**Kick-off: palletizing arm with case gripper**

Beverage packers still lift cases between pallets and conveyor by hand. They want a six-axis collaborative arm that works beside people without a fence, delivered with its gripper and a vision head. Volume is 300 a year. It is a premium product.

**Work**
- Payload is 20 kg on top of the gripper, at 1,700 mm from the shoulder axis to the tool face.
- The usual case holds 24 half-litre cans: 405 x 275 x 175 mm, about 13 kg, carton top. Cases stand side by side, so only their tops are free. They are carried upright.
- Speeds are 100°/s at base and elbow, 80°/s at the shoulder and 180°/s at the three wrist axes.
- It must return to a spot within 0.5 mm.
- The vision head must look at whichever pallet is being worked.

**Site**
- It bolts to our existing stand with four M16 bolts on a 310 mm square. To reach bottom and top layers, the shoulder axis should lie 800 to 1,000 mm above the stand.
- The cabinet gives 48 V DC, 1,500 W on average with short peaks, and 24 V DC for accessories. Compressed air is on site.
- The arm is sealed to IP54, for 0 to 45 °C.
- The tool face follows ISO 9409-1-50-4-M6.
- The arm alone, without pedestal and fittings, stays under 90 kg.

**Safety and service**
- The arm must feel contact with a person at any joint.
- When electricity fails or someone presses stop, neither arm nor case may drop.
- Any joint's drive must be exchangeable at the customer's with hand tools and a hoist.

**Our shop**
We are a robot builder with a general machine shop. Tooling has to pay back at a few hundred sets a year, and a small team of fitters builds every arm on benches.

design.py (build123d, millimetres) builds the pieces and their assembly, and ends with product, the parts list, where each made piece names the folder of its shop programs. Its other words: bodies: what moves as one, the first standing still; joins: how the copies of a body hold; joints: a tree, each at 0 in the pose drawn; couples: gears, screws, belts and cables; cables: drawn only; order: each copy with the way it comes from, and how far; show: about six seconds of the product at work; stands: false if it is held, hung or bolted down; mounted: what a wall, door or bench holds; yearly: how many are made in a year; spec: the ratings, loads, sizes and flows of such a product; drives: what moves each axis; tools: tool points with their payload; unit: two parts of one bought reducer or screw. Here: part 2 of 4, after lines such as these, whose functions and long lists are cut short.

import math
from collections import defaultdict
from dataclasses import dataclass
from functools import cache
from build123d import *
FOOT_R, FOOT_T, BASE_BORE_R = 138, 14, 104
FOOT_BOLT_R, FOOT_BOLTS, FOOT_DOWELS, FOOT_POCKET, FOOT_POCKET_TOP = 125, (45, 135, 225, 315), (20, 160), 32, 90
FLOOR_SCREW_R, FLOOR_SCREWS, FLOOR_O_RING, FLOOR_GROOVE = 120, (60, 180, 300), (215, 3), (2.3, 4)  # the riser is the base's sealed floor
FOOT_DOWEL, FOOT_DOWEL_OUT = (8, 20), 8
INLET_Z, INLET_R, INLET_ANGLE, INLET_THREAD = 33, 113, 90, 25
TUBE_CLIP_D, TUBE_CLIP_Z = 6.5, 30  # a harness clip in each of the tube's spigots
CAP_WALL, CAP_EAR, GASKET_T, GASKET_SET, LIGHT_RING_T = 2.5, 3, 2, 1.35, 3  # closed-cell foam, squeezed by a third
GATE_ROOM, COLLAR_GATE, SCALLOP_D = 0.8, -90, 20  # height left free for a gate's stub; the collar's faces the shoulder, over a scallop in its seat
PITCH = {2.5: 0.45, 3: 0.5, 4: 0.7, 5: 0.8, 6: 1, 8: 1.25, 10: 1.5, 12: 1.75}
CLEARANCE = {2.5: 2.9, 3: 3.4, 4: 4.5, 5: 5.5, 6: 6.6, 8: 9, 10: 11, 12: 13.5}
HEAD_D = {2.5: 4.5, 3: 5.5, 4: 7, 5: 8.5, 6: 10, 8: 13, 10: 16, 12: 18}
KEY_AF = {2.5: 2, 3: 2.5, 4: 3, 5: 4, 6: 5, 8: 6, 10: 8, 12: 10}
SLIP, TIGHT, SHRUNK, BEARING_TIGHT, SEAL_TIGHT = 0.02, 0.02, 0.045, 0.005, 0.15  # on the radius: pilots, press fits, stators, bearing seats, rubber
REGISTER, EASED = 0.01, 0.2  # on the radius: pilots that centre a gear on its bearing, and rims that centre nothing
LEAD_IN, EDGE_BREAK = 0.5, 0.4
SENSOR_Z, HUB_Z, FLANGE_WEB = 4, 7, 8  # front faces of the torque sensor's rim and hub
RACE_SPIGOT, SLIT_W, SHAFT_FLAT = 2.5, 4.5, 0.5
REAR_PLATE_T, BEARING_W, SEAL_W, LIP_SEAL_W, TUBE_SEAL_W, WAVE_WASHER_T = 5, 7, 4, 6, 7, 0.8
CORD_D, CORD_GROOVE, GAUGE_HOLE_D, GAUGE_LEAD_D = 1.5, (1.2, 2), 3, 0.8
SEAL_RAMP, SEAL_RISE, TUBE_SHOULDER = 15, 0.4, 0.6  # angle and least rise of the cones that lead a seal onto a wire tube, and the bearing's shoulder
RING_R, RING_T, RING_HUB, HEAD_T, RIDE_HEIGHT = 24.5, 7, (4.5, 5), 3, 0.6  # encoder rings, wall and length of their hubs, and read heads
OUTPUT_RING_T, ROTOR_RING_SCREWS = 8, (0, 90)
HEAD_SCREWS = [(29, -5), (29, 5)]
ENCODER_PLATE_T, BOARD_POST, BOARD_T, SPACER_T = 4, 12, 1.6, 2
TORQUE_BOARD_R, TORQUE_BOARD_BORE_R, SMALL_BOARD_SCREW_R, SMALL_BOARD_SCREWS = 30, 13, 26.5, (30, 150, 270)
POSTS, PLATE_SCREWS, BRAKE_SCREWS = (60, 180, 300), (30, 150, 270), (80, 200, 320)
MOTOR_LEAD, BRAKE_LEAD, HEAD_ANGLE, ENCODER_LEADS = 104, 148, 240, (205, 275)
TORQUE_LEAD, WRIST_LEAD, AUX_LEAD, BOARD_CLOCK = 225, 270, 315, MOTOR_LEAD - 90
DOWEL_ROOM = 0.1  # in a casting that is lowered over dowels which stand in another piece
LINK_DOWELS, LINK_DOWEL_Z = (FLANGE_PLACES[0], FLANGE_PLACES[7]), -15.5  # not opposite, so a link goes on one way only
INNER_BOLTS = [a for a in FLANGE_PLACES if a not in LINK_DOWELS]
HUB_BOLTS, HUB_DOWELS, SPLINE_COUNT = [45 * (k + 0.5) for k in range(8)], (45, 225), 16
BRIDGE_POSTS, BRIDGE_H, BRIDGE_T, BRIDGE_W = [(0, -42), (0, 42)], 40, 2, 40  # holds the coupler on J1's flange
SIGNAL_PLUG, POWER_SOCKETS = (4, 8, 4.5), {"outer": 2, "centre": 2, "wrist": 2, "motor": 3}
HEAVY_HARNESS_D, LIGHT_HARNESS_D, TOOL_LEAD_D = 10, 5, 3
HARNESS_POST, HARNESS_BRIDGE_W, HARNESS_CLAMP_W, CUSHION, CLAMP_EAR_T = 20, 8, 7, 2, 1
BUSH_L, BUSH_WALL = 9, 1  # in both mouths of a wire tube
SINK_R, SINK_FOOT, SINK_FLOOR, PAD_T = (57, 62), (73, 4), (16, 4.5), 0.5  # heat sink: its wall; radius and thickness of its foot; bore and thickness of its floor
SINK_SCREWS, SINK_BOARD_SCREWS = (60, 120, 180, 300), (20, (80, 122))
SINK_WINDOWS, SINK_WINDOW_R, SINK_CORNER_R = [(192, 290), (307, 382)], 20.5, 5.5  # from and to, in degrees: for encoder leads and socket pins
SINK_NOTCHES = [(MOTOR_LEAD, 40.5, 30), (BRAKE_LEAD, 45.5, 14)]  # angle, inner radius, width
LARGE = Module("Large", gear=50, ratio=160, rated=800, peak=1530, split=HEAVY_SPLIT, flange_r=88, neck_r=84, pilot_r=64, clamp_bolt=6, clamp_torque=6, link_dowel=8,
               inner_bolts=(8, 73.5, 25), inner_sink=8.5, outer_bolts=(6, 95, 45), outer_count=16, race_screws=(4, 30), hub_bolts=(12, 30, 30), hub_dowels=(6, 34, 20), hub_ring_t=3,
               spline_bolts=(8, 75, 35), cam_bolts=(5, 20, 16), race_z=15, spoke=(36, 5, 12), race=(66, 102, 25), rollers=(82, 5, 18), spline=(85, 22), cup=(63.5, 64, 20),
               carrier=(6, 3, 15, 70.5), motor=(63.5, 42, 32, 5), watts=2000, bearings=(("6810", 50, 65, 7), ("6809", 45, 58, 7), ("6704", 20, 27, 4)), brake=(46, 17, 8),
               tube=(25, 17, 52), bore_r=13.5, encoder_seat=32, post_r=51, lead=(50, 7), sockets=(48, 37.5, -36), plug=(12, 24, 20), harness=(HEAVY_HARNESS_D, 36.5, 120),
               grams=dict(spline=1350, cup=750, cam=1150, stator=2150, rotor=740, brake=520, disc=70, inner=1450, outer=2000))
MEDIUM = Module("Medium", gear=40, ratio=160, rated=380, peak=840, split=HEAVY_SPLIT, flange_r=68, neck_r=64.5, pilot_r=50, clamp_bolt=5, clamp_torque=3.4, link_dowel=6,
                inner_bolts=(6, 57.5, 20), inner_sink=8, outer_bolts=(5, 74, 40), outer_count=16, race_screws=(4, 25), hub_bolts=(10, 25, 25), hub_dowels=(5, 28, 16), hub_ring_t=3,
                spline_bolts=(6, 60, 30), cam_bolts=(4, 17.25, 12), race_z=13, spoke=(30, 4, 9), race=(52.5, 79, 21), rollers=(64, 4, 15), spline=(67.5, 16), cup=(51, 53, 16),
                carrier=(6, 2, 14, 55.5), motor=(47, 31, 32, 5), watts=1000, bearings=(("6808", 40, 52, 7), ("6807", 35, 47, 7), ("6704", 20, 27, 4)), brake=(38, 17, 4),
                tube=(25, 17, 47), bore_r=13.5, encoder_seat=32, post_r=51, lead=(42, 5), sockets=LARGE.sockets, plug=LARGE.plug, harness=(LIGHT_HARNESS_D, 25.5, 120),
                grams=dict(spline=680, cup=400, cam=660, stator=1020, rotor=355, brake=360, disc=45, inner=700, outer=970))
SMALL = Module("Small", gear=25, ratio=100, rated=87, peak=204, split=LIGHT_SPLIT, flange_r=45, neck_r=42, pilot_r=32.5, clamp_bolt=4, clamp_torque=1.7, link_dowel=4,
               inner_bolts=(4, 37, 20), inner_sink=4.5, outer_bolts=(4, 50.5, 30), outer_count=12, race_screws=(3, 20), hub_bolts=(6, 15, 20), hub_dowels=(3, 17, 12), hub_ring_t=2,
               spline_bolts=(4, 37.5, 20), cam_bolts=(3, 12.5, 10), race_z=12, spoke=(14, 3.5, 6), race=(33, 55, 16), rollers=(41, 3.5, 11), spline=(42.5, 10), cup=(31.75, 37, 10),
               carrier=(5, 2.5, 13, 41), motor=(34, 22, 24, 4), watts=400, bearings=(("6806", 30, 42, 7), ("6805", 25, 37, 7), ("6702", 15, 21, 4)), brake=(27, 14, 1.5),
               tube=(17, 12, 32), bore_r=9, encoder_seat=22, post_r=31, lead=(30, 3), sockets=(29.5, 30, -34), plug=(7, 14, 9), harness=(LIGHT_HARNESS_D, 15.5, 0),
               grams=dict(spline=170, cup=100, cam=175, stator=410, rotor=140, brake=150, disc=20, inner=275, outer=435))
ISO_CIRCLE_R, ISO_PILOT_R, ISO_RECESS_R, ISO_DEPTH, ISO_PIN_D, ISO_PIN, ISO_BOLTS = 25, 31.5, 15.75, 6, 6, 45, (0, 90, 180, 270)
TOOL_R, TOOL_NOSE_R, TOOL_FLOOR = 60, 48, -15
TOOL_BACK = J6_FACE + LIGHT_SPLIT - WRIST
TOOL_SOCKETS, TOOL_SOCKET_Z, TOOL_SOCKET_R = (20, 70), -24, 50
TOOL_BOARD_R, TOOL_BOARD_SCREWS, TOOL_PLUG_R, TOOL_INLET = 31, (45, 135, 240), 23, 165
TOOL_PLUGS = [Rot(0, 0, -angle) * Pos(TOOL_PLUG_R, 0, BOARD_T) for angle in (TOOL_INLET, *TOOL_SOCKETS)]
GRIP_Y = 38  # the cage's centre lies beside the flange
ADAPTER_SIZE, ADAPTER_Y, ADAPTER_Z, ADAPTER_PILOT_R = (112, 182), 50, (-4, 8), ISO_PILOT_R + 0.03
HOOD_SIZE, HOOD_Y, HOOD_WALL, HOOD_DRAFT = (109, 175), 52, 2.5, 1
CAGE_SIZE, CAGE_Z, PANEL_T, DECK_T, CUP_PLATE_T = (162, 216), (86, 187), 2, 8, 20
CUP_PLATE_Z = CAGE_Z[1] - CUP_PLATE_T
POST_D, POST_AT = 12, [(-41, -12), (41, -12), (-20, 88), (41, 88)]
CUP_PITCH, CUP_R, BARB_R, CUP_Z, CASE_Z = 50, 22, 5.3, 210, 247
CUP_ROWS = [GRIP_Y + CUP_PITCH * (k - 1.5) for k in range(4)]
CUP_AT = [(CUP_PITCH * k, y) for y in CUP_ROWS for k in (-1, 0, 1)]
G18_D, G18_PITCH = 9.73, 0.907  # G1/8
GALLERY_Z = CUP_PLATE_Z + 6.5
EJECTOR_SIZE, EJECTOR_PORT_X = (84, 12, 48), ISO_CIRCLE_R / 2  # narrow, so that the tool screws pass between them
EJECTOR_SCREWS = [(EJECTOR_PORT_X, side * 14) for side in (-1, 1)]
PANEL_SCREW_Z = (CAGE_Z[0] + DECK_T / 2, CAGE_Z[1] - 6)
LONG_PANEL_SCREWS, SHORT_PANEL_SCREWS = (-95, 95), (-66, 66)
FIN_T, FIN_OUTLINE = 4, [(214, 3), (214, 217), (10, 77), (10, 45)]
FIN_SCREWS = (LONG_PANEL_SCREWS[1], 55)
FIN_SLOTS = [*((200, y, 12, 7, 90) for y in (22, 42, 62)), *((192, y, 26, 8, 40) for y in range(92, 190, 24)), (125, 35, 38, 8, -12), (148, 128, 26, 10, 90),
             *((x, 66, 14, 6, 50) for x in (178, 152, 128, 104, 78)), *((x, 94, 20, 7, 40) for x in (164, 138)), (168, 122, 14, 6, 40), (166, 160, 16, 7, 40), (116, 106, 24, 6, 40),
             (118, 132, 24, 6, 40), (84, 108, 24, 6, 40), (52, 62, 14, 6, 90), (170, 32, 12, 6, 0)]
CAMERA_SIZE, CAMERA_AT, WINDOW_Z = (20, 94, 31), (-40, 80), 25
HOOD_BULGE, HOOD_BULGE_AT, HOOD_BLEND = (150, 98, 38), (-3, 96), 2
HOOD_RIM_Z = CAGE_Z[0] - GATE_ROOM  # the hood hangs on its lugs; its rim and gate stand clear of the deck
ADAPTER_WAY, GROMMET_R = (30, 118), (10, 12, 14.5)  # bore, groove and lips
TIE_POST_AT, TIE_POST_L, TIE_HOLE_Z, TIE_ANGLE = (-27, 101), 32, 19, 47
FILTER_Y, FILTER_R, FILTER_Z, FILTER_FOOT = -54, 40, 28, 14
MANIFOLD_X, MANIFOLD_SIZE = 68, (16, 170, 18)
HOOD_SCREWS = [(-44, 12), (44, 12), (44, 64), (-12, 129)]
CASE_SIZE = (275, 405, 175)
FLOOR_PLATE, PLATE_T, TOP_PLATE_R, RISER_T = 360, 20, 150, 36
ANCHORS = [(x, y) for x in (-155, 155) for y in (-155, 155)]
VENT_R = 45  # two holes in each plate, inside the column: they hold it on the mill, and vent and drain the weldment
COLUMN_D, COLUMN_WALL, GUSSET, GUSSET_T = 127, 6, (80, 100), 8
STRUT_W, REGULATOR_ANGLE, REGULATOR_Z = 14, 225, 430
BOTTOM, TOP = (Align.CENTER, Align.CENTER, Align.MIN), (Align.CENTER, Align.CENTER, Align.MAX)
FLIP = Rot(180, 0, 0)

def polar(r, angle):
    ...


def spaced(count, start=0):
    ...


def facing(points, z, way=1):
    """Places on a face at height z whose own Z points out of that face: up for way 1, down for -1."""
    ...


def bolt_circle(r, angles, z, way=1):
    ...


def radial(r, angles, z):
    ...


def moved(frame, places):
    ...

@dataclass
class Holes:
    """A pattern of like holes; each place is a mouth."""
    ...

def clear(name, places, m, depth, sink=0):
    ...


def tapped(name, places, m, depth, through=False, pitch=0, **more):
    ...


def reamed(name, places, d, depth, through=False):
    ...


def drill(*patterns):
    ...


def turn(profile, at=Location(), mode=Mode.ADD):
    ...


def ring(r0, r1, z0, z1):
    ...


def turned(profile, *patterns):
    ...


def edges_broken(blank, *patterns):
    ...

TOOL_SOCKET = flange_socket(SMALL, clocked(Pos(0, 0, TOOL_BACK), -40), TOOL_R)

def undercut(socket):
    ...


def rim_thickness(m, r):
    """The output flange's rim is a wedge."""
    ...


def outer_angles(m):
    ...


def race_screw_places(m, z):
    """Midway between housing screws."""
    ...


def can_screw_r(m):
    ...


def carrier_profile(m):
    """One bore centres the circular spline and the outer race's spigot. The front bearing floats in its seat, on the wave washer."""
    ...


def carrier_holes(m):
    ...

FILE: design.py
def shaft_profile(m):
    front, rear = m.bearings[0][1] / 2, m.bearings[1][1] / 2
    steps = [(front + 1, m.motor_z - BEARING_W), (front + BEARING_TIGHT, m.motor_z - 0.2), (front - 1 + TIGHT, m.rear_bearing_z), (rear + BEARING_TIGHT, m.brake_z - 0.2),
             (rear - 0.5 + TIGHT, m.ring_z), (m.encoder_seat / 2 - BEARING_TIGHT, m.ring_z + RING_T)]
    profile, z = [(m.bore_r, m.shaft_z)], m.shaft_z
    for (r, end), (next_r, _) in zip(steps, [*steps[1:], (0, 0)]):
        profile += [(r, z, LEAD_IN) if z == m.shaft_z else (r, z), (r, end, 0.3) if r - next_r > 0.8 else (r, end - LEAD_IN)]
        z = end
    return [*profile, (m.bore_r, z)]


def shaft_holes(m):
    size, r, length = m.cam_bolts
    return [tapped("wave generator", bolt_circle(r, spaced(4), m.shaft_z, -1), size, length / 2 + 1.5)]


def shaft_flat(m):
    """For the encoder ring's set screw: its distance from the axis, and where it starts."""
    return m.encoder_seat / 2 - SHAFT_FLAT, m.ring_z + 0.5


def rotor_shaft(m):
    x, z = shaft_flat(m)
    with BuildPart() as piece:
        turn(shaft_profile(m))
        with Locations((x, 0, z)):
            Box(2 * SHAFT_FLAT, m.encoder_seat, RING_T, align=(Align.MIN, Align.CENTER, Align.MIN), mode=Mode.SUBTRACT)
        drill(*shaft_holes(m))
    return piece.part


def rear_plate_profile(m):
    """The rear bearing takes the wave generator's thrust both ways: it is shut in between this shoulder and the brake."""
    seat_r, boss_z, pilot_r = m.bearings[1][2] / 2 + BEARING_TIGHT, m.rear_bearing_z - 2, m.motor[0] - SLIP
    return [(seat_r - 2, boss_z), (seat_r + 3, boss_z), (seat_r + 3, m.plate_z - 2), (pilot_r, m.plate_z - 2, LEAD_IN), (pilot_r, m.plate_z), (m.carrier[3], m.plate_z, LEAD_IN),
            (m.carrier[3], m.brake_z, LEAD_IN), (seat_r, m.brake_z, LEAD_IN), (seat_r, m.rear_bearing_z), (seat_r - 2, m.rear_bearing_z)]


def brake_screw_r(m):
    return m.brake[0] - 3


def rear_plate_holes(m):
    on_back = lambda r, angles: bolt_circle(r, angles, m.brake_z)
    return [clear("carrier screws", on_back(can_screw_r(m), PLATE_SCREWS), 3, REAR_PLATE_T + 0.5),
            tapped("brake", on_back(brake_screw_r(m), BRAKE_SCREWS), 3, REAR_PLATE_T + 2.5, through=True),
            tapped("standoffs", on_back(m.post_r, POSTS), 3, REAR_PLATE_T + 2.5, through=True),
            Holes("motor lead", on_back(m.lead[0], [MOTOR_LEAD]), m.lead[1] + 1.5, REAR_PLATE_T + 2.5),
            *[clear("heat sink screws", on_back(can_screw_r(m), SINK_SCREWS), 3, REAR_PLATE_T + 0.5)] * (m is LARGE)]


def sensor_profile(m):
    race_r, cup_r, bore, groove_r, groove_z = m.race[0] - REGISTER, m.cup[2] - REGISTER, m.tube[0] / 2 + 0.25, m.tube[0] / 2 + CORD_GROOVE[0], HUB_Z + CORD_GROOVE[1]
    return [(m.rim_r, SENSOR_Z, LEAD_IN), (m.flange_r, SENSOR_Z, LEAD_IN), (m.flange_r, m.race_z, LEAD_IN), (race_r, m.race_z), (race_r, m.cup_z, LEAD_IN), (cup_r, m.cup_z),
            (cup_r, m.cup_z + 2, 0.3), (bore, m.cup_z + 2), (bore, groove_z), (groove_r, groove_z), (groove_r, HUB_Z), (m.rim_r, HUB_Z)]


def sensor_windows(m):
    """Four windows leave four spokes, each with a slit that gathers the strain under the gauges. They stay bare, and see 80 MPa at most at rated torque."""
    outer_r, (width, root_r, slit) = m.rim_r - 0.5, m.spoke
    with BuildSketch() as windows:
        Circle(outer_r)
        Circle(m.hub_r, mode=Mode.SUBTRACT)
        with PolarLocations(0, 2, 0, 180):
            Rectangle(2 * m.flange_r, width, mode=Mode.SUBTRACT)
        fillet(windows.vertices(), root_r)
        with PolarLocations((outer_r + m.hub_r) / 2, 4):
            SlotOverall(slit, SLIT_W)
    return windows.sketch


def sensor_holes(m):
    rim, hub = m.race_z - SENSOR_Z + 0.5, m.cup_z - HUB_Z + 0.5
    return [clear("rim screws", bolt_circle(m.inner_bolts[1], INNER_BOLTS, m.race_z), m.inner_bolts[0], rim),
            clear("hub screws", bolt_circle(m.hub_bolts[1], HUB_BOLTS, m.cup_z), m.hub_bolts[0], hub),
            reamed("rim dowels", bolt_circle(m.inner_bolts[1], LINK_DOWELS, m.race_z), m.link_dowel + DOWEL_ROOM, rim, through=True),
            reamed("hub dowels", bolt_circle(m.hub_dowels[1], HUB_DOWELS, m.cup_z), m.hub_dowels[0], hub, through=True)]


def torque_sensor(m):
    with BuildPart() as piece:
        turn(sensor_profile(m))
        extrude(sensor_windows(m), m.cup_z + 1, dir=(0, 0, 1), mode=Mode.SUBTRACT)
        drill(*sensor_holes(m))
    return piece.part


def hub_ring(m):
    """Hard steel between the hub screws' heads and the sensor, so that they keep their full preload. It closes the O-ring's groove."""
    with BuildPart() as piece:
        with BuildSketch():
            Circle(m.hub_r)
            Circle(m.tube[0] / 2 + 0.5, mode=Mode.SUBTRACT)
            with PolarLocations(m.hub_bolts[1], len(HUB_BOLTS), HUB_BOLTS[0]):
                Circle(CLEARANCE[m.hub_bolts[0]] / 2, mode=Mode.SUBTRACT)
        extrude(amount=m.hub_ring_t)
    return piece.part


def flange_profile(m):
    nose_r, tube_r, pilot_r, recess_r, top = m.pilot_r - SLIP, m.bearings[2][1] / 2, m.rim_r - SLIP, m.rim_r - 2.5, HUB_Z - 0.5
    return [(tube_r, m.nose_z), (nose_r, m.nose_z, LEAD_IN), (nose_r, -m.split), (m.flange_r, -m.split, LEAD_IN), *((r, rim_thickness(m, r) - m.split) for r in (m.flange_r, m.neck_r)),
            (m.neck_r, SENSOR_Z), (pilot_r, SENSOR_Z), (pilot_r, top, LEAD_IN), (recess_r, top), (recess_r, m.web_z, -1 - m.web_z), (tube_r, m.web_z, 0.3 if m is SMALL else LEAD_IN)]


def gauge_spots(m):
    return [(side * m.gauge_r, side * (m.spoke[0] + SLIT_W) / 4) for side in (1, -1)]


def flange_holes(m):
    rim = m.split + SENSOR_Z + 0.5
    return [clear("race screws", bolt_circle(m.inner_bolts[1], INNER_BOLTS, -m.split, -1), m.inner_bolts[0], rim, m.inner_sink),
            reamed("dowels", bolt_circle(m.inner_bolts[1], LINK_DOWELS, -m.split, -1), m.link_dowel, rim, through=True),
            Holes("gauge leads", facing(gauge_spots(m), m.nose_z, -1), GAUGE_HOLE_D, FLANGE_WEB + 0.5),
            tapped("board screws", bolt_circle(SMALL_BOARD_SCREW_R, [-a for a in SMALL_BOARD_SCREWS], m.nose_z, -1), 2.5, 5.5),
            *[tapped("bridge posts", facing(BRIDGE_POSTS, m.nose_z, -1), 3, 5.5)] * (m is LARGE)]


def wire_tube_profile(m):
    """Pressed into the flange up to one shoulder; its bearing and the output encoder's ring lie against the other. The seals run between.
    Their land ends both ways in a ramp that rises more than the O-ring is squeezed and whose edges are polished round."""
    r, bore, seat_r, bearing_end, end = m.tube[0] / 2, m.tube[1] / 2, m.bearings[2][1] / 2, m.encoder_z + ENCODER_PLATE_T, m.output_ring_z + OUTPUT_RING_T
    foot_r = seat_r + TUBE_SHOULDER
    front, rear = (round(rise / math.tan(math.radians(SEAL_RAMP)), 1) for rise in (SEAL_RISE, r - foot_r))
    return [(bore, m.nose_z, LEAD_IN), (seat_r + TIGHT, m.nose_z, 0.3), (seat_r + TIGHT, m.web_z), (r - SEAL_RISE, m.web_z), (r, m.web_z + front), (r, m.encoder_z - rear), (foot_r, m.encoder_z),
            (seat_r + BEARING_TIGHT, m.encoder_z), (seat_r + BEARING_TIGHT, bearing_end - LEAD_IN), (seat_r - BEARING_TIGHT, bearing_end), (seat_r - BEARING_TIGHT, end, 0.3), (bore, end, LEAD_IN)]


def encoder_plate_outline(m):
    with BuildSketch() as star:
        Circle(m.bore_r + 11)
        with PolarLocations(m.post_r / 2, 3, POSTS[0]):
            SlotCenterToCenter(m.post_r, 9)
        with Locations(Rot(0, 0, HEAD_ANGLE) * Pos(18, 0)):
            RectangleRounded(31, 19, 3)
        fillet(star.vertices().filter_by(lambda v: abs(Vector(v).length - m.bore_r - 11) < 0.01), 1.5)
    return star.sketch


def encoder_plate_holes(m):
    return [reamed("bearing seat", [Pos(0, 0, ENCODER_PLATE_T)], m.bearings[2][2] + 2 * BEARING_TIGHT, ENCODER_PLATE_T + 0.5, through=True),
            clear("standoffs", bolt_circle(m.post_r, POSTS, ENCODER_PLATE_T), 3, ENCODER_PLATE_T + 0.5),
            clear("read heads", moved(Rot(0, 0, HEAD_ANGLE), facing(HEAD_SCREWS, ENCODER_PLATE_T)), 2.5, ENCODER_PLATE_T + 0.5)]


def encoder_plate(m):
    """A three-armed plate between the two encoder rings. The wire tube's bearing floats in it, and centres it before the standoffs are tightened."""
    outline = encoder_plate_outline(m)
    with BuildPart() as piece:
        extrude(outline, ENCODER_PLATE_T)
        drill(*encoder_plate_holes(m))
    return piece.part


def plug_places(m):
    """The sockets of a drive board, in the module's frame. Those under it take the module's own leads, on the bench; all that leaves the module is on top, toward the cap."""
    under = lambda r, angle: Rot(0, 0, angle) * Pos(r, 0, m.board_z) * FLIP
    above = lambda r, angle: Rot(0, 0, angle) * Pos(r, 0, m.board_z + BOARD_T)
    rim_r, centre_r, outer_angle = m.sockets
    return {"outer": above(rim_r, outer_angle), "motor": under(rim_r, MOTOR_LEAD), "centre": above(centre_r, 0), **({} if m is SMALL else {"wrist": above(24, WRIST_LEAD)}),
            "brake": under(m.post_r, BRAKE_LEAD), "rotor encoder": under(31, ENCODER_LEADS[0]), "output encoder": under(31, ENCODER_LEADS[1]),
            "torque": above(m.bore_r + 5, TORQUE_LEAD), "aux": above(m.bore_r + 5, AUX_LEAD)}


def plug_module(m, use):
    """The module whose size of power plug a socket takes."""
    return SMALL if m is SMALL or use == "wrist" else LARGE


def power_pins(size, count):
    """Place across the socket, and hole, of each of its power pins."""
    return [(0.32 * size[1] * (2 * k / (count - 1) - 1), round(0.12 * size[1], 1)) for k in range(count)]


def round_board(r, bore_r, screws, hole_d, sockets=()):
    with BuildPart() as piece:
        with BuildSketch():
            Circle(r)
            if bore_r:
                Circle(bore_r, mode=Mode.SUBTRACT)
            with Locations(*screws):
                Circle(hole_d / 2, mode=Mode.SUBTRACT)
            for place, size, count in sockets:
                for across, d in power_pins(size, count):
                    with Locations(tuple((place * Pos(0, across)).position)[:2]):
                        Circle(d / 2, mode=Mode.SUBTRACT)
        extrude(amount=BOARD_T)
    return piece.part


def board_screws(m, turned_by=0):
    """On the posts, and in the large board two more that press its transistors on the heat sink."""
    circles = [(m.post_r, POSTS), *[SINK_BOARD_SCREWS] * (m is not SMALL)]
    return [polar(r, angle - turned_by) for r, angles in circles for angle in angles]


def drive_board(m):
    sockets = [(Rot(0, 0, -BOARD_CLOCK) * place, plug_module(m, use).plug, POWER_SOCKETS[use]) for use, place in plug_places(m).items() if use in POWER_SOCKETS]
    return round_board(m.board_r, m.bore_r, board_screws(m, BOARD_CLOCK), 3.2, sockets)


def make_torque_board():
    return round_board(TORQUE_BOARD_R, TORQUE_BOARD_BORE_R, [polar(SMALL_BOARD_SCREW_R, angle) for angle in SMALL_BOARD_SCREWS], 2.7)


def make_tool_board():
    return round_board(TOOL_BOARD_R, 0, [polar(SMALL_BOARD_SCREW_R, angle) for angle in TOOL_BOARD_SCREWS], 2.7, [(place, SMALL.plug, 2) for place in TOOL_PLUGS])


SINK_TOP = LARGE.board_z - PAD_T
SINK_HOLES = [clear("foot screws", bolt_circle(can_screw_r(LARGE), SINK_SCREWS, LARGE.brake_z + SINK_FOOT[1]), 3, SINK_FOOT[1] + 0.5),
              Holes("room for the rear plate's screws", bolt_circle(can_screw_r(LARGE), PLATE_SCREWS, LARGE.brake_z + SINK_FOOT[1]), HEAD_D[3] + 1, SINK_FOOT[1] + 0.5),
              tapped("board screws", facing(board_screws(LARGE), SINK_TOP), 3, SINK_FLOOR[1] + 0.5, through=True)]


def sink_profile():
    (inner, outer), (foot_r, foot_t), (bore, floor_t), z, pilot_r = SINK_R, SINK_FOOT, SINK_FLOOR, LARGE.brake_z, LARGE.carrier[3] + 0.1
    return [(inner, z), (pilot_r, z), (pilot_r, z - 2, LEAD_IN), (foot_r, z - 2, LEAD_IN), (foot_r, z + foot_t, LEAD_IN), (outer, z + foot_t), (outer, SINK_TOP, LEAD_IN),
            (bore, SINK_TOP), (bore, SINK_TOP - floor_t), (inner, SINK_TOP - floor_t)]


def sink_windows():
    """Open through floor and wall, so that the plugs under the board are reached from the side."""
    outer_r = SINK_FOOT[0]
    with BuildSketch() as windows:
        for start, end in SINK_WINDOWS:
            with BuildLine():
                inner = CenterArc((0, 0), SINK_WINDOW_R, start, end - start)
                outer = CenterArc((0, 0), outer_r, start, end - start)
                Line(inner @ 0, outer @ 0)
                Line(inner @ 1, outer @ 1)
            make_face()
        for angle, r, width in SINK_NOTCHES:
            with Locations(Rot(0, 0, angle) * Pos(r, 0)):
                Rectangle(outer_r - r, width, align=(Align.MIN, Align.CENTER))
        fillet(windows.vertices(), SINK_CORNER_R)
    return windows.sketch


def make_drive_heat_sink():
    """A cup over brake and encoders. The bridges of J1 and J2 lie on its floor, and their heat goes by rear plate and carrier into the casting."""
    windows = sink_windows()
    with BuildPart() as piece:
        turn(sink_profile())
        extrude(Pos(0, 0, SINK_TOP) * windows, SINK_TOP - LARGE.brake_z - SINK_FOOT[1], dir=(0, 0, -1), mode=Mode.SUBTRACT)
        drill(*SINK_HOLES)
    return piece.part


def make_thermal_pad():
    windows = sink_windows()
    with BuildPart() as piece:
        with BuildSketch():
            Circle(SINK_R[0])
            Circle(SINK_FLOOR[0], mode=Mode.SUBTRACT)
            add(windows, mode=Mode.SUBTRACT)
            with Locations(*board_screws(LARGE)):
                Circle(CLEARANCE[3] / 2, mode=Mode.SUBTRACT)
        extrude(amount=PAD_T)
    return piece.part


def clamp_ears(d):
    return [(0, side * (d / 2 + CUSHION + 4)) for side in (-1, 1)]


def harness_bridge(m):
    """A strip from post to post that carries the harness clamp."""
    d, r, _ = m.harness
    holes = [Vector(polar(m.post_r, -60)), *(Vector(r, y) for _, y in clamp_ears(d)), Vector(polar(m.post_r, 60))]
    with BuildPart() as piece:
        with BuildSketch():
            for a, b in zip(holes, holes[1:]):
                SlotCenterPoint((a + b) / 2, b, HARNESS_BRIDGE_W)
            with Locations(*holes):
                Circle(CLEARANCE[3] / 2, mode=Mode.SUBTRACT)
        extrude(amount=BRIDGE_T, dir=(0, 0, 1))
    return piece.part


def make_large_harness_bridge():
    return harness_bridge(LARGE)


def make_medium_harness_bridge():
    return harness_bridge(MEDIUM)


def make_small_harness_bridge():
    return harness_bridge(SMALL)


def make_large_motor_carrier():
    return turned(carrier_profile(LARGE), *carrier_holes(LARGE))


def make_medium_motor_carrier():
    return turned(carrier_profile(MEDIUM), *carrier_holes(MEDIUM))


def make_small_motor_carrier():
    return turned(carrier_profile(SMALL), *carrier_holes(SMALL))


def make_large_rotor_shaft():
    return rotor_shaft(LARGE)


def make_medium_rotor_shaft():
    return rotor_shaft(MEDIUM)


def make_small_rotor_shaft():
    return rotor_shaft(SMALL)


def make_large_rear_plate():
    return turned(rear_plate_profile(LARGE), *rear_plate_holes(LARGE))


def make_medium_rear_plate():
    return turned(rear_plate_profile(MEDIUM), *rear_plate_holes(MEDIUM))


def make_small_rear_plate():
    return turned(rear_plate_profile(SMALL), *rear_plate_holes(SMALL))


def make_large_torque_sensor():
    return torque_sensor(LARGE)


def make_medium_torque_sensor():
    return torque_sensor(MEDIUM)


def make_small_torque_sensor():
    return torque_sensor(SMALL)


def make_large_hub_ring():
    return hub_ring(LARGE)


def make_medium_hub_ring():
    return hub_ring(MEDIUM)


def make_small_hub_ring():
    return hub_ring(SMALL)


def make_coupler_bridge():
    with BuildPart() as piece:
        with BuildSketch():
            RectangleRounded(BRIDGE_W, math.dist(*BRIDGE_POSTS) + 12, 12)
            Circle(INLET_THREAD / 2 + 0.25, mode=Mode.SUBTRACT)
            with Locations(*BRIDGE_POSTS):
                Circle(CLEARANCE[3] / 2, mode=Mode.SUBTRACT)
        extrude(amount=BRIDGE_T)
    return piece.part


def make_large_output_flange():
    return turned(flange_profile(LARGE), *flange_holes(LARGE))


def make_medium_output_flange():
    return turned(flange_profile(MEDIUM), *flange_holes(MEDIUM))


def make_small_output_flange():
    return turned(flange_profile(SMALL), *flange_holes(SMALL))


def make_large_wire_tube():
    return turned(wire_tube_profile(LARGE))


def make_medium_wire_tube():
    return turned(wire_tube_profile(MEDIUM))


def make_small_wire_tube():
    return turned(wire_tube_profile(SMALL))


def make_large_encoder_plate():
    return encoder_plate(LARGE)


def make_small_encoder_plate():
    return encoder_plate(SMALL)


def make_large_drive_board():
    return drive_board(LARGE)


def make_small_drive_board():
    return drive_board(SMALL)


TOOL_LEDGE = TOOL_BACK + TOOL_SOCKET.rebate[1]
TOOL_PROFILE = [(SMALL.pilot_r, TOOL_BACK, LEAD_IN), (SMALL.flange_r, TOOL_BACK), (SMALL.flange_r, TOOL_LEDGE), (TOOL_R, TOOL_LEDGE), (TOOL_R, TOOL_LEDGE + 2),
                (TOOL_R - 4, -16), (TOOL_NOSE_R, -ISO_DEPTH), (ISO_PILOT_R - SLIP, -ISO_DEPTH), (ISO_PILOT_R - SLIP, 0, LEAD_IN), (ISO_RECESS_R, 0, LEAD_IN), (ISO_RECESS_R, -ISO_DEPTH), (0, -ISO_DEPTH),
                (0, TOOL_FLOOR), (SMALL.pilot_r, TOOL_FLOOR)]
TOOL_HOLES = [tapped("tool screws", bolt_circle(ISO_CIRCLE_R, ISO_BOLTS, 0), 6, 9.5), reamed("tool pin", bolt_circle(ISO_CIRCLE_R, [ISO_PIN], 0), ISO_PIN_D, 7),
              tapped("board screws", bolt_circle(SMALL_BOARD_SCREW_R, [-a for a in TOOL_BOARD_SCREWS], TOOL_FLOOR, -1), 2.5, 5.5), *TOOL_SOCKET.holes,
              tapped("sockets", radial(TOOL_R, TOOL_SOCKETS, TOOL_SOCKET_Z), 12, TOOL_R - SMALL.pilot_r + 2, True, 1, sink_d=16, sink=TOOL_R - TOOL_SOCKET_R)]


def make_tool_flange():
    with BuildPart() as piece:
        turn(TOOL_PROFILE)
        turn([*undercut(TOOL_SOCKET), TOOL_SOCKET.rebate], TOOL_SOCKET.at, Mode.SUBTRACT)
        drill(*TOOL_HOLES)
    return piece.part


# ================================================================ joint modules: bought units
def raceway(m, gap):
    """The rollers run behind the inner race's blind threads, inside the outer race's screws. They are drawn on the inner race"""
    r, z, roller = m.rollers[0] + gap, m.race_z + m.rollers[2], m.rollers[1]
    return r, [(r, z - roller), (r + roller, z), (r, z + roller)]

def inner_race_holes(m):
    size, r, length = m.inner_bolts
    depth = length + m.inner_sink - m.split - m.race_z + 1.5 * PITCH[size]
    return [Holes("", bolt_circle(r, INNER_BOLTS, m.race_z, -1), size, depth, False, size, PITCH[size], depth)]


def inner_race(m):
    r, vee = raceway(m, 0)
    return turned([(m.race[0], m.race_z, LEAD_IN), (r, m.race_z), *vee, (r, m.carrier_z - 0.5), (m.race[0], m.carrier_z - 0.5)], *inner_race_holes(m))


def outer_race_holes(m):
    return clear("", bolt_circle(m.outer_bolts[1], outer_angles(m), m.race_z + LEAD_IN, -1), m.outer_bolts[0], m.race[2])


def race_screw_holes(m):
    size, length = m.race_screws
    return clear("", race_screw_places(m, m.race_z + LEAD_IN), size, m.race[2], m.ledge_z - 0.5 - length - m.race_z - LEAD_IN)


def outer_race(m):
    """Its spigot and four screws make it one with the carrier before the module goes into its housing."""
    (r, vee), outer_r, front = raceway(m, 0.05), m.race[1] - REGISTER, m.race_z + LEAD_IN
    spigot_r, spigot_z = m.spline[0] - REGISTER, m.carrier_z + RACE_SPIGOT
    return turned([(outer_r, front, LEAD_IN), (r, front), *vee, (r, spigot_z), (spigot_r, spigot_z, 0.3), (spigot_r, m.carrier_z), (outer_r, m.carrier_z, LEAD_IN)],
                  outer_race_holes(m), race_screw_holes(m))


def spline_holes(m):
    return clear("", bolt_circle(m.spline_bolts[1], spaced(SPLINE_COUNT), m.spline_z, -1), m.spline_bolts[0], m.spline[1] + 1)


def circular_spline(m):
    r, bore = m.spline[0] - REGISTER, m.cup[0] + 0.1
    return turned([(bore, m.spline_z, LEAD_IN), (r, m.spline_z, LEAD_IN), (r, m.wall_z, LEAD_IN), (bore, m.wall_z)], spline_holes(m))


def flexspline_holes(m):
    """The boss comes with blind pilot holes for its dowels, which the hub ring shuts in. It is screwed to its sensor dry and reamed through the sensor's holes;
    the two are washed and kept as a pair."""
    depth = m.hub_bolts[2] - m.hub_ring_t - (m.cup_z - HUB_Z) + 0.5
    return [tapped("", bolt_circle(m.hub_bolts[1], HUB_BOLTS, m.cup_z, -1), m.hub_bolts[0], depth, through=True),
            reamed("", bolt_circle(m.hub_dowels[1], HUB_DOWELS, m.cup_z, -1), m.hub_dowels[0], HUB_Z + m.hub_dowels[2] + 1 - m.cup_z)]


def flexspline(m):
    (r, _, bore), boss_z, end = m.cup, m.cup_z + flexspline_holes(m)[0].depth, m.wall_z - 1
    return turned([(bore, m.cup_z, LEAD_IN), (m.hub_r - 1, m.cup_z), (m.hub_r - 1, m.cup_z + 3), (r, m.cup_z + 3, 1.2), (r, end), (r - 1, end), (r - 1, m.cup_z + 4, 0.6),
                   (m.hub_r - 1, m.cup_z + 4), (m.hub_r - 1, boss_z), (bore, boss_z)], *flexspline_holes(m))


def cam_holes(m):
    return clear("", bolt_circle(m.cam_bolts[1], spaced(4), m.spline_z, -1), m.cam_bolts[0], m.shaft_z - m.spline_z + 0.5)


def tube_seal_z(m):
    return m.spline_z - m.cam_bolts[0] - 0.5 - TUBE_SEAL_W


def wave_generator(m):
    """Ordered with a hub that holds the seal on the wire tube."""
    r, land_r, rim_r, end, seal_r = m.cup[0] - 1.1, m.bearings[0][1] / 2 + 1 + SLIP, round(0.72 * m.cup[0]), m.wall_z - 1, m.tube[2] / 2
    return turned([(m.bore_r, m.spline_z), (seal_r, m.spline_z), (seal_r, tube_seal_z(m), LEAD_IN), (seal_r + 3, tube_seal_z(m)), (seal_r + 3, m.spline_z), (r, m.spline_z, LEAD_IN), (r, end, LEAD_IN),
                   (rim_r, end), (rim_r, m.shaft_z + 2), (land_r, m.shaft_z + 2, LEAD_IN), (land_r, m.shaft_z), (m.bore_r, m.shaft_z)], cam_holes(m))


def stator(m):
    r, gap_r, stack, winding = m.motor
    z0, z1, bore = m.stack_z, m.stack_z + stack, gap_r + 0.3
    return turned([(bore, z0), (bore + 1, z0), (bore + 1, z0 - winding, 1.5), (r - 2.5, z0 - winding, 1.5), (r - 2.5, z0), (r + SHRUNK, z0, LEAD_IN), (r + SHRUNK, z1),
                   (r - 1.5, z1), (r - 1.5, z1 + winding, 1), (bore + 1, z1 + winding, 1.5), (bore + 1, z1), (bore, z1)])


def rotor(m):
    bore, r, z1 = m.bearings[0][1] / 2 - 1, m.motor[1] - 0.3, m.stack_z + m.motor[2]
    return turned([(bore, m.motor_z, LEAD_IN), (bore + 2.8, m.motor_z), (bore + 2.8, m.stack_z), (r, m.stack_z), (r, z1), (bore, z1)])


def bearing_ring(bearing, outer):
    _, bore, outside, width = bearing
    r, seat_r, middle, ball = bore / 2 + 0.16 * (outside - bore) + 0.25 * outer, (outside if outer else bore) / 2, width / 2, round(0.21 * width, 1)
    balls = [(r, middle - ball), (r + ball, middle), (r, middle + ball)]
    return turned([(seat_r, 0, ball / 5), (r, 0), *balls, (r, width), (seat_r, width, ball / 5)])


def wave_washer(m):
    r = m.bearings[0][2] / 2
    return turned(ring(r - 3, r - 0.5, -WAVE_WASHER_T - 0.2, 0))


def lip_seal(shaft_r, bore_r, width):
    return turned([(shaft_r + 0.6, 0), (bore_r + SEAL_TIGHT, 0), (bore_r + SEAL_TIGHT, width, LEAD_IN), (bore_r - 1.5, width), (bore_r - 1.5, 1.2), (shaft_r + 1.8, 1.2), (shaft_r + 1.2, width - 0.5), (shaft_r - SEAL_TIGHT, width - 0.5)])


def o_ring(bore, cord=CORD_D):
    with BuildPart() as piece:
        Torus((bore + cord) / 2, cord / 2)
    return piece.part


def brake_holes(m):
    return clear("", bolt_circle(brake_screw_r(m), BRAKE_SCREWS, m.brake_z + m.brake[1]), 3, m.brake[1] + 1, m.brake[1] - 11)


def brake_body(m):
    """Coil, springs, armature and back plate; the disc runs in the slot between the last two."""
    (r, length, _), bore, z = m.brake, m.bearings[1][1] / 2 + 3, m.brake_z
    return turned([(bore, z), (r, z), (r, z + length), (bore, z + length), (bore, z + length - 2), (r - 7, z + length - 2), (r - 7, z + length - 5), (bore, z + length - 5)], brake_holes(m))


def brake_disc(m):
    bore, r, end = m.bearings[1][1] / 2 - 0.5, m.brake[0] - 7.5, m.brake_z + m.brake[1]
    return turned([(bore, m.brake_z, 0.3), (bore + 2.5, m.brake_z, 0.3), (bore + 2.5, end - 4.9), (r, end - 4.9), (r, end - 2.1), (bore + 2.5, end - 2.1), (bore + 2.5, end), (bore, end)])


def ring_screws(bore_d, angles, z):
    return tapped("", radial(bore_d / 2 + RING_HUB[0], angles, z), 3, RING_HUB[0] + 0.5, through=True)


def rotor_ring_screws(bore_d):
    return ring_screws(bore_d, ROTOR_RING_SCREWS, RING_HUB[1] / 2)


def output_ring_screw(bore_d):
    return ring_screws(bore_d, [0], OUTPUT_RING_T - RING_HUB[1] / 2)


def rotor_ring(bore_d):
    """Its hub lies on the shaft's shoulder; one of its two set screws bears on the flat."""
    bore, hub_r = bore_d / 2, bore_d / 2 + RING_HUB[0]
    return turned([(bore, 0, 0.2), (hub_r, 0), (hub_r, RING_HUB[1]), (RING_R, RING_HUB[1]), (RING_R, RING_T), (bore, RING_T)], rotor_ring_screws(bore_d))


def output_ring(bore_d):
    """Its nose lies on the inner ring of the wire tube's bearing."""
    bore, hub_r, disc_t = bore_d / 2, bore_d / 2 + RING_HUB[0], OUTPUT_RING_T - RING_HUB[1]
    return turned([(bore, -HEAD_T, 0.2), (bore + 0.9, -HEAD_T), (hub_r, 0), (RING_R, 0), (RING_R, disc_t), (hub_r, disc_t), (hub_r, OUTPUT_RING_T), (bore, OUTPUT_RING_T)], output_ring_screw(bore_d))


def read_head():
    with BuildPart() as piece:
        with Locations((24.5, 0, 0)):
            Box(17, 16, HEAD_T - RIDE_HEIGHT, align=BOTTOM)
        drill(clear("", facing(HEAD_SCREWS, HEAD_T), 2.5, HEAD_T + 1))
    return piece.part


def block(length, width, height):
    with BuildPart() as piece:
        Box(length, width, height, align=BOTTOM)
    return piece.part


def keyed_plug(depth, width, height):
    """A board socket with its plug in, and the latch that keys it."""
    with BuildPart() as piece:
        Box(depth, width, 0.6 * height, align=BOTTOM)
        Box(depth - 1, width - 1, height, align=BOTTOM)
        with Locations((depth / 2 - 0.5, 0, 0)):
            Box(1, width / 3, 0.9 * height, align=BOTTOM)
    return piece.part


def flanged_bush(bore_d, seat_d, tight):
    bore, r, flange_r = bore_d / 2, seat_d / 2 + tight, seat_d / 2 + 1.5
    return turned([(bore, -BUSH_L, 0.3), (r, -BUSH_L, 0.3), (r, 0), (flange_r, 0), (flange_r, BUSH_WALL), (bore, BUSH_WALL, 0.8)])


def harness_clamp(d):
    """A steel saddle and the rubber cushion that it squeezes round the harness, drawn as one"""
    r, ears = d / 2 + CUSHION, clamp_ears(d)
    with BuildPart() as piece:
        with BuildSketch():
            SlotCenterToCenter(math.dist(*ears), HARNESS_CLAMP_W, rotation=90)
        extrude(amount=CLAMP_EAR_T)
        with BuildSketch(Plane.YZ):
            with Locations((0, r)):
                Circle(r)
                Rectangle(2 * r, r, align=(Align.CENTER, Align.MAX))
        extrude(amount=HARNESS_CLAMP_W / 2, both=True)
        drill(Holes("", radial(HARNESS_CLAMP_W / 2, [0], r), d, HARNESS_CLAMP_W + 1), clear("", facing(ears, CLAMP_EAR_T), 3, CLAMP_EAR_T + 1))
    return piece.part


def harness_clip():
    """A tie on a barbed foot, which is drawn plain"""
    r = HEAVY_HARNESS_D / 2
    with BuildPart() as piece:
        turn(ring(r, r + CUSHION, -4, 4), Pos(0, 0, -r - CUSHION) * Rot(0, 90, 0))
        turn([(0, -1.5), (TUBE_CLIP_D / 2 + TIGHT, -1.5), (TUBE_CLIP_D / 2 + TIGHT, 10, 1), (0, 10)])
    return piece.part


def hex_standoff(length, stud):
    with BuildPart() as piece:
        with BuildSketch():
            RegularPolygon(2.75, 6, major_radius=False)
        extrude(amount=length)
        Cylinder(1.5, stud, align=TOP)
        with Locations((0, 0, length)):
            Cylinder(1.5, 7, align=TOP, mode=Mode.SUBTRACT)
    return piece.part


# ================================================================ standard fasteners
def socket_screw(head, d, length, key, top, depth, neck=0):
    with BuildPart() as piece:
        turn([(0, -length), (d / 2, -length, min(0.12 * d, 0.6)), (d / 2, neck), *head, (0, top)])
        with BuildSketch(Plane.XY.offset(top)):
            RegularPolygon(key / 2, 6, major_radius=False)
        extrude(amount=-depth, mode=Mode.SUBTRACT)
    return piece.part


def cap_screw(d, length):
    return socket_screw([(HEAD_D[d] / 2, 0), (HEAD_D[d] / 2, d, 0.09 * d)], d, length, KEY_AF[d], d, 0.55 * d)


def button_screw(d, length):
    return socket_screw([(0.95 * d, 0), (0.95 * d, 0.08 * d), (0.86 * d, 0.22 * d), (0.39 * d, 0.55 * d)], d, length, 0.625 * d, 0.55 * d, 0.33 * d)


def flat_screw(d, length):
    return socket_screw([(1.12 * d, 0)], d, length, round(1.25 * d) / 2, 0, 0.44 * d, -0.62 * d)


def set_screw(d, length):
    return socket_screw([], d, length, d / 2, 0, 0.52 * d)


def dowel(d, length):
    return turned([(0, 0), (d / 2, 0, 0.1 * d), (d / 2, length, 0.1 * d), (0, length)])


def nut(d, across, height):
    with BuildPart() as piece:
        with BuildSketch():
            RegularPolygon(across / 2, 6, major_radius=False)
            Circle(d / 2, mode=Mode.SUBTRACT)
        extrude(amount=height)
    return piece.part


# ================================================================ gripper
CAMERA_SCREWS = [(CAMERA_AT[0], CAMERA_AT[1] + side * 22.5) for side in (-1, 1)]
ADAPTER_HOLES = [clear("tool screws", bolt_circle(ISO_CIRCLE_R, ISO_BOLTS, 0, -1), 6, ADAPTER_Z[1] + 1),
                 reamed("tool pin", bolt_circle(ISO_CIRCLE_R, [ISO_PIN], 0, -1), ISO_PIN_D, ADAPTER_Z[1] + 1, through=True),
                 clear("post screws", facing(POST_AT, ADAPTER_Z[0], -1), 6, ADAPTER_Z[1] - ADAPTER_Z[0] + 1, 6),
                 clear("camera screws", facing(CAMERA_SCREWS, ADAPTER_Z[0], -1), 3, ADAPTER_Z[1] - ADAPTER_Z[0] + 1, 4),
                 tapped("hood screws", facing(HOOD_SCREWS, ADAPTER_Z[1]), 4, 8.5),
                 clear("conduit post screw", facing([TIE_POST_AT], ADAPTER_Z[1]), 6, ADAPTER_Z[1] - ADAPTER_Z[0] + 1, 6),
                 Holes("cable way", facing([ADAPTER_WAY], ADAPTER_Z[0], -1), 2 * GROMMET_R[1], ADAPTER_Z[1] - ADAPTER_Z[0] + 1)]


def make_adapter_plate():
    with BuildPart() as piece:
        with BuildSketch(Plane((0, ADAPTER_Y, ADAPTER_Z[0]))):
            RectangleRounded(*ADAPTER_SIZE, 20)
        extrude(amount=ADAPTER_Z[1] - ADAPTER_Z[0])
        turn(ring(0, ADAPTER_PILOT_R, ADAPTER_Z[0] - 1, 0), mode=Mode.SUBTRACT)  # takes the ISO 9409-1 pilot
        drill(*ADAPTER_HOLES)
    return piece.part


POST_L = CUP_PLATE_Z - ADAPTER_Z[1]
POST_HOLES = [tapped("end threads", [FLIP, Pos(0, 0, POST_L)], 6, 14)]
POST_PROFILE = [(0, 0), (POST_D / 2, 0, LEAD_IN), (POST_D / 2, POST_L, LEAD_IN), (0, POST_L)]


def make_gripper_post():
    return turned(POST_PROFILE, *POST_HOLES)


TIE_POST_HOLES = [tapped("end thread", [FLIP], 6, 12), Holes("tie hole", radial(POST_D / 2, [90], TIE_HOLE_Z), 4, POST_D + 1)]


def make_conduit_post():
    """The conduit is tied to its side, low enough to pass under the forearm, so that no pull reaches the leads inside."""
    return turned([(0, 0), (POST_D / 2, 0, LEAD_IN), (POST_D / 2, TIE_POST_L, LEAD_IN), (0, TIE_POST_L)], *TIE_POST_HOLES)


def grommet():
    (bore, groove, lip), (top, bottom) = GROMMET_R, ADAPTER_Z
    return turned([(bore, top - 2, 1), (lip, top - 2, 1), (lip, top), (groove, top), (groove, bottom), (lip, bottom), (lip, bottom + 2, 1), (bore, bottom + 2, 1)])


# A panel's frame: X along the cage, Y toward the cups, Z outward.
PANELS = {"long": [Plane((side * CAGE_SIZE[0] / 2, GRIP_Y, 0), x_dir=(0, side, 0), z_dir=(side, 0, 0)).location for side in (-1, 1)],
          "short": [Plane((0, GRIP_Y + side * CAGE_SIZE[1] / 2, 0), x_dir=(-side, 0, 0), z_dir=(0, side, 0)).location for side in (-1, 1)]}
PANEL_SCREWS = {"long": LONG_PANEL_SCREWS, "short": SHORT_PANEL_SCREWS}


def panel_threads(z, extra=()):
    places = [at * Pos(x, z) for kind, frames in PANELS.items() for at in frames for x in (*PANEL_SCREWS[kind], *(extra if kind == "long" else ()))]
    return tapped("panel screws", places, 4, 9.5)


GALLERIES = [Holes("vacuum galleries", [at * Pos(y - GRIP_Y, GALLERY_Z) for y in CUP_ROWS], 6.8, CAGE_SIZE[0] / 2, False, 8, PITCH[8], 11) for at in PANELS["long"]]
CUP_PLATE_HOLES = [Holes("cup ports, G1/8", facing(CUP_AT, CAGE_Z[1]), 8.8, 8.2, False, G18_D, G18_PITCH, 6.8),
                   Holes("ways to the galleries", facing(CUP_AT, CAGE_Z[1]), 4, CAGE_Z[1] - GALLERY_Z - 1, through=False),
                   clear("post screws", facing(POST_AT, CAGE_Z[1]), 6, CUP_PLATE_T + 1, 9),
                   Holes("ejector ports", facing([(EJECTOR_PORT_X, y) for y in CUP_ROWS], CUP_PLATE_Z, -1), 5, GALLERY_Z - CUP_PLATE_Z - 1, through=False),
                   tapped("ejector screws", facing([(x, row + y) for row in CUP_ROWS for x, y in EJECTOR_SCREWS], CUP_PLATE_Z, -1), 4, 9.5),
                   Holes("ways for the tool screws", bolt_circle(ISO_CIRCLE_R, ISO_BOLTS, CAGE_Z[1]), HEAD_D[6] + 1, CUP_PLATE_T + 1),
                   *GALLERIES, panel_threads(PANEL_SCREW_Z[1])]


def make_cup_plate():
    with BuildPart() as piece:
        with Locations((0, GRIP_Y, CUP_PLATE_Z)):
            Box(*CAGE_SIZE, CUP_PLATE_T, align=BOTTOM)
        for holes in reversed(CUP_PLATE_HOLES):
            drill(holes)
    return piece.part


FILTER_SCREWS = [(side * 24, FILTER_Y) for side in (-1, 1)]
MANIFOLD_SCREWS = [(MANIFOLD_X, GRIP_Y + side * 50) for side in (-1, 1)]
DECK_HOLES = [tapped("filter screws", facing(FILTER_SCREWS, CAGE_Z[0] + DECK_T), 4, DECK_T + 0.5, through=True),
              tapped("manifold screws", facing(MANIFOLD_SCREWS, CAGE_Z[0] + DECK_T), 4, DECK_T + 0.5, through=True),
              panel_threads(PANEL_SCREW_Z[0], [FIN_SCREWS[1]])]


def deck_outline():
    with BuildSketch(Plane.XY.offset(CAGE_Z[0])) as outline:
        with Locations((0, GRIP_Y)):
            Rectangle(*CAGE_SIZE)
        RectangleRounded(100, 66, 12, mode=Mode.SUBTRACT)
        with Locations((0, 90)):
            RectangleRounded(100, 84, 12, mode=Mode.SUBTRACT)
        with Locations((0, FILTER_Y)):
            Circle(POST_D / 2 + 1, mode=Mode.SUBTRACT)
    return outline.sketch


def make_cage_deck():
    with BuildPart() as piece:
        extrude(deck_outline(), DECK_T)
        drill(*DECK_HOLES)
    return piece.part


def cage_panel(length, screws, extra=()):
    """Perforated with rows of triangles, a band of slanted slots, and upright slots at the ends."""
    top, bottom = CAGE_Z
    with BuildSketch() as triangle:
        Polygon((-8, 4), (0, -5), (8, 4), align=None)
        fillet(triangle.vertices(), 1.2)
    with BuildSketch() as gable:
        Polygon((-13, 8), (3, -9), (13, 8), align=None)
        fillet(gable.vertices(), 1.5)
    count = int(length / 21) - 1
    with BuildPart() as piece:
        with BuildSketch():
            with Locations((0, (top + bottom) / 2)):
                RectangleRounded(length, bottom - top, 3)
            with Locations((0, bottom - 18)), GridLocations(21, 0, count, 1):
                add(triangle.sketch, mode=Mode.SUBTRACT)
            with Locations((0, bottom - 28)), GridLocations(21, 0, count - 1, 1):
                Circle(2, mode=Mode.SUBTRACT)
            for side in (-1, 1):
                for k, x in enumerate(range(18, int(length / 2) - 25, 29)):
                    lean = side * (-1) ** k
                    with Locations((side * x, top + 54)):
                        add(gable.sketch if lean < 0 else gable.sketch.mirror(Plane.YZ), mode=Mode.SUBTRACT)
                    with Locations((side * x, top + 27)), GridLocations(12, 0, 2, 1):
                        SlotOverall(20, 4, rotation=-50 * lean, mode=Mode.SUBTRACT)
                with Locations((side * (length / 2 - 14), top + 38)), GridLocations(0, 26, 1, 2):
                    SlotOverall(21, 5, rotation=90, mode=Mode.SUBTRACT)
            with Locations(*((x, z) for x in screws for z in PANEL_SCREW_Z), *((x, PANEL_SCREW_Z[0]) for x in extra)):
                Circle(CLEARANCE[4] / 2, mode=Mode.SUBTRACT)
        extrude(amount=PANEL_T)
    return piece.part


def make_long_cage_panel():
    return cage_panel(CAGE_SIZE[1] + 2 * PANEL_T, LONG_PANEL_SCREWS, [FIN_SCREWS[1]])


def make_short_cage_panel():
    return cage_panel(CAGE_SIZE[0] - 1, SHORT_PANEL_SCREWS)


def make_lattice_bracket():
    with BuildPart() as piece:
        with BuildSketch() as fin:
            Polygon(*FIN_OUTLINE, align=None)
            fillet(fin.vertices().group_by(Axis.X)[0], 12)
            fillet(fin.vertices().group_by(Axis.X)[-1], 2)
            for x, y, length, width, angle in FIN_SLOTS:
                with Locations((x, y)):
                    SlotOverall(length, width, rotation=angle, mode=Mode.SUBTRACT)
            with Locations(*((x, PANEL_SCREW_Z[0]) for x in FIN_SCREWS)):
                Circle(CLEARANCE[4] / 2, mode=Mode.SUBTRACT)
        extrude(amount=FIN_T, dir=(0, 0, 1))
    return piece.part


def hood_body(wall):
    """The neck between adapter and cage, with a bulge at one end; with a wall, the room inside it."""
    with BuildPart() as bulge:
        with BuildSketch(Plane((*HOOD_BULGE_AT, HOOD_RIM_Z))):
            RectangleRounded(HOOD_BULGE[0] - 2 * wall, HOOD_BULGE[1] - 2 * wall, 14 - wall)
        extrude(amount=wall + GATE_ROOM - HOOD_BULGE[2], taper=HOOD_DRAFT)
        fillet(bulge.faces().sort_by(Axis.Z)[0].edges(), 11 - wall)
    with BuildPart() as body:
        with BuildSketch(Plane((0, HOOD_Y, HOOD_RIM_Z))):
            RectangleRounded(HOOD_SIZE[0] - 2 * wall, HOOD_SIZE[1] - 2 * wall, 14 - wall)
        extrude(amount=ADAPTER_Z[1] - HOOD_RIM_Z, taper=HOOD_DRAFT)
        neck = body.part
        add(bulge.part)
        fillet(new_edges(neck, bulge.part, combined=body.part).filter_by(lambda edge: edge.center().Z < HOOD_RIM_Z - 1), HOOD_BLEND + wall)
    return body.part


def hood_windows():
    """The camera's window in the near side, and one in each end."""
    for x, y, z, out, size in ((-35, CAMERA_AT[1], WINDOW_Z, (-1, 0, 0), (25, 94)), (0, HOOD_Y - 80, WINDOW_Z + 3, (0, -1, 0), (31, 62)), (0, HOOD_Y + 80, WINDOW_Z + 3, (0, 1, 0), (31, 62))):
        with BuildPart() as window:
            with BuildSketch(Plane((x, y, z), x_dir=(0, 0, 1), z_dir=out)):
                RectangleRounded(*size, 10)
            extrude(amount=80)
        yield window.part


def hood_lugs():
    with BuildPart() as lugs:
        with Locations(*((x, y, ADAPTER_Z[1]) for x, y in HOOD_SCREWS)):
            Box(15, 15, CAP_EAR, align=BOTTOM)
            Cylinder(CLEARANCE[4] / 2, CAP_EAR, align=BOTTOM, mode=Mode.SUBTRACT)
    return lugs.part


def make_gripper_hood():
    with BuildPart() as piece:
        add(hood_body(0))
        add([hood_body(HOOD_WALL), *hood_windows()], mode=Mode.SUBTRACT)
        add(hood_lugs())
    return piece.part


CAMERA_THREADS = tapped("", facing(CAMERA_SCREWS, ADAPTER_Z[1], -1), 3, 6)
FILTER_HOLES = clear("", facing(FILTER_SCREWS, CAGE_Z[0] - FILTER_FOOT, -1), 4, FILTER_FOOT + 1)


def gripper_camera():
    depth, width, height = CAMERA_SIZE
    with BuildPart() as piece:
        with BuildSketch(Plane.YZ.offset(CAMERA_AT[0])):
            with Locations((CAMERA_AT[1], ADAPTER_Z[1] + height / 2)):
                RectangleRounded(width, height, 10)
        extrude(amount=depth / 2, both=True)
        with BuildSketch(Plane.YZ.offset(CAMERA_AT[0] - depth / 2)):
            with Locations((CAMERA_AT[1], WINDOW_Z)), GridLocations(25, 0, 3, 1):
                Circle(5)
        extrude(amount=1, mode=Mode.SUBTRACT)
        drill(CAMERA_THREADS)
    return piece.part


def air_filter():
    with BuildPart() as piece:
        turn([(0, -18), (FILTER_R, -18, 6), (FILTER_R, 18, 6), (19, 18), (17, 14), (0, 14)], Pos(0, FILTER_Y - 22, FILTER_Z) * Rot(0, -90, 0))
        with Locations((0, FILTER_Y, CAGE_Z[0])):
            Box(58, 26, FILTER_FOOT, align=TOP)
            Box(24, 22, 40, align=TOP)
        drill(FILTER_HOLES)
    return piece.part


MANIFOLD_HOLES = clear("", facing(MANIFOLD_SCREWS, CAGE_Z[0] + DECK_T + MANIFOLD_SIZE[2]), 4, MANIFOLD_SIZE[2] + 1)
EJECTOR_HOLES = clear("", facing(EJECTOR_SCREWS, -4, -1), 4, 5)


def air_manifold():
    with BuildPart() as piece:
        with Locations((MANIFOLD_X, GRIP_Y, CAGE_Z[0] + DECK_T)):
            Box(*MANIFOLD_SIZE, align=BOTTOM)
        drill(MANIFOLD_HOLES)
    return piece.part


def ejector():
    length, width, height = EJECTOR_SIZE
    with BuildPart() as piece:
        Box(length, width, height - 16, align=TOP)
        with Locations((EJECTOR_PORT_X, 0, 0)):
            Box(12, 38, 4, align=TOP)
        with Locations((-28, 0, 0), (-2, 0, 0)):
            Box(22, width - 2, height, align=TOP)  # supply and blow-off valves
        with Locations(Pos(-length / 2, 0, -16) * Rot(0, -90, 0)):
            Cylinder(5.5, 26, align=BOTTOM)  # silencer
        drill(EJECTOR_HOLES, Holes("", [Pos(EJECTOR_PORT_X, 0, 0)], 5, 12))
    return piece.part


def cup_stem():
    length = CUP_Z - CAGE_Z[1]
    with BuildPart() as piece:
        turn([(0, -5.5), (G18_D / 2, -5.5, LEAD_IN), (G18_D / 2, 0), (6, 0), (6, length - 3), (8, length - 3), (8, length), (4.5, length), (4.5, length + 5), (BARB_R, length + 5), (4, length + 8), (0, length + 8)])
        with BuildSketch():
            RegularPolygon(7, 6, major_radius=False)
        extrude(amount=8)
        turn(ring(0, 2.5, -6, length + 9), mode=Mode.SUBTRACT)
    return piece.part


def suction_cup():
    lip = CASE_Z - CUP_Z
    return turned([(4.2, 0), (8, 0), (8, 17), (16, 23), (16, 25), (11, 29), (CUP_R, lip - 1), (CUP_R, lip), (CUP_R - 2.5, lip), (8, 29), (14, 24), (BARB_R, 17), (BARB_R, 5), (4.2, 5)])


def beverage_case():
    with BuildPart() as piece:
        with Locations((5, 26, CASE_Z)):
            Box(*CASE_SIZE, align=BOTTOM)
        chamfer(piece.edges().filter_by(Axis.Z), 14)
    return piece.part


# ================================================================ pedestal
def floor_plate_blank():
    with BuildPart() as piece:
        with BuildSketch():
            RectangleRounded(FLOOR_PLATE, FLOOR_PLATE, 25)
        extrude(amount=PLATE_T)
        drill(*FLOOR_PLATE_HOLES)
    return piece.part


def make_floor_plate():
    return edges_broken(floor_plate_blank(), PLATE_VENTS)


FLOOR_PLATE_HOLES = [Holes("anchor bolts, M16", facing(ANCHORS, PLATE_T), 18, PLATE_T + 1)]
PLATE_VENTS = clear("vents", bolt_circle(VENT_R, spaced(2), PLATE_T), 6, PLATE_T + 0.5)
PEDESTAL_DOWELS = [angle + 180 for angle in FOOT_DOWELS]
TOP_PLATE_HOLES = [tapped("foot bolts", bolt_circle(FOOT_BOLT_R, FOOT_BOLTS, PLATE_T), 12, PLATE_T + 0.5, through=True),
                   reamed("pedestal dowels", bolt_circle(FOOT_BOLT_R, PEDESTAL_DOWELS, PLATE_T), FOOT_DOWEL[0], FOOT_DOWEL[1] - FOOT_DOWEL_OUT)]
RISER_PROFILE = [(0, 0), (FOOT_R + 2, 0, 1), (FOOT_R + 2, RISER_T, 1), (BASE_BORE_R, RISER_T, 1), (BASE_BORE_R, 8), (0, 8)]
RISER_HOLES = [clear("floor screws", bolt_circle(FLOOR_SCREW_R, FLOOR_SCREWS, 0, -1), 6, RISER_T + 1, 8),
               clear("foot bolts", bolt_circle(FOOT_BOLT_R, FOOT_BOLTS, RISER_T), 12, RISER_T + 1),
               reamed("foot dowels", bolt_circle(FOOT_BOLT_R, FOOT_DOWELS, RISER_T), FOOT_DOWEL[0], FOOT_DOWEL[1] - FOOT_DOWEL_OUT),
               reamed("pedestal dowels", bolt_circle(FOOT_BOLT_R, PEDESTAL_DOWELS, 0, -1), FOOT_DOWEL[0] + DOWEL_ROOM, FOOT_DOWEL_OUT + 2)]
FLOOR_GROOVE_R = sum(FLOOR_O_RING) / 2


REGULATOR_AT = radial(COLUMN_D / 2, [REGULATOR_ANGLE], REGULATOR_Z)[0]  # X points down, Z away from the column
REGULATOR_SCREWS = [(-38, 0), (38, 0)]
REGULATOR_HOLES = clear("", facing(REGULATOR_SCREWS, 3), 5, 4)
COLUMN_THREADS = tapped("regulator screws", moved(REGULATOR_AT, facing(REGULATOR_SCREWS, 0)), 5, COLUMN_WALL + 1, through=True)
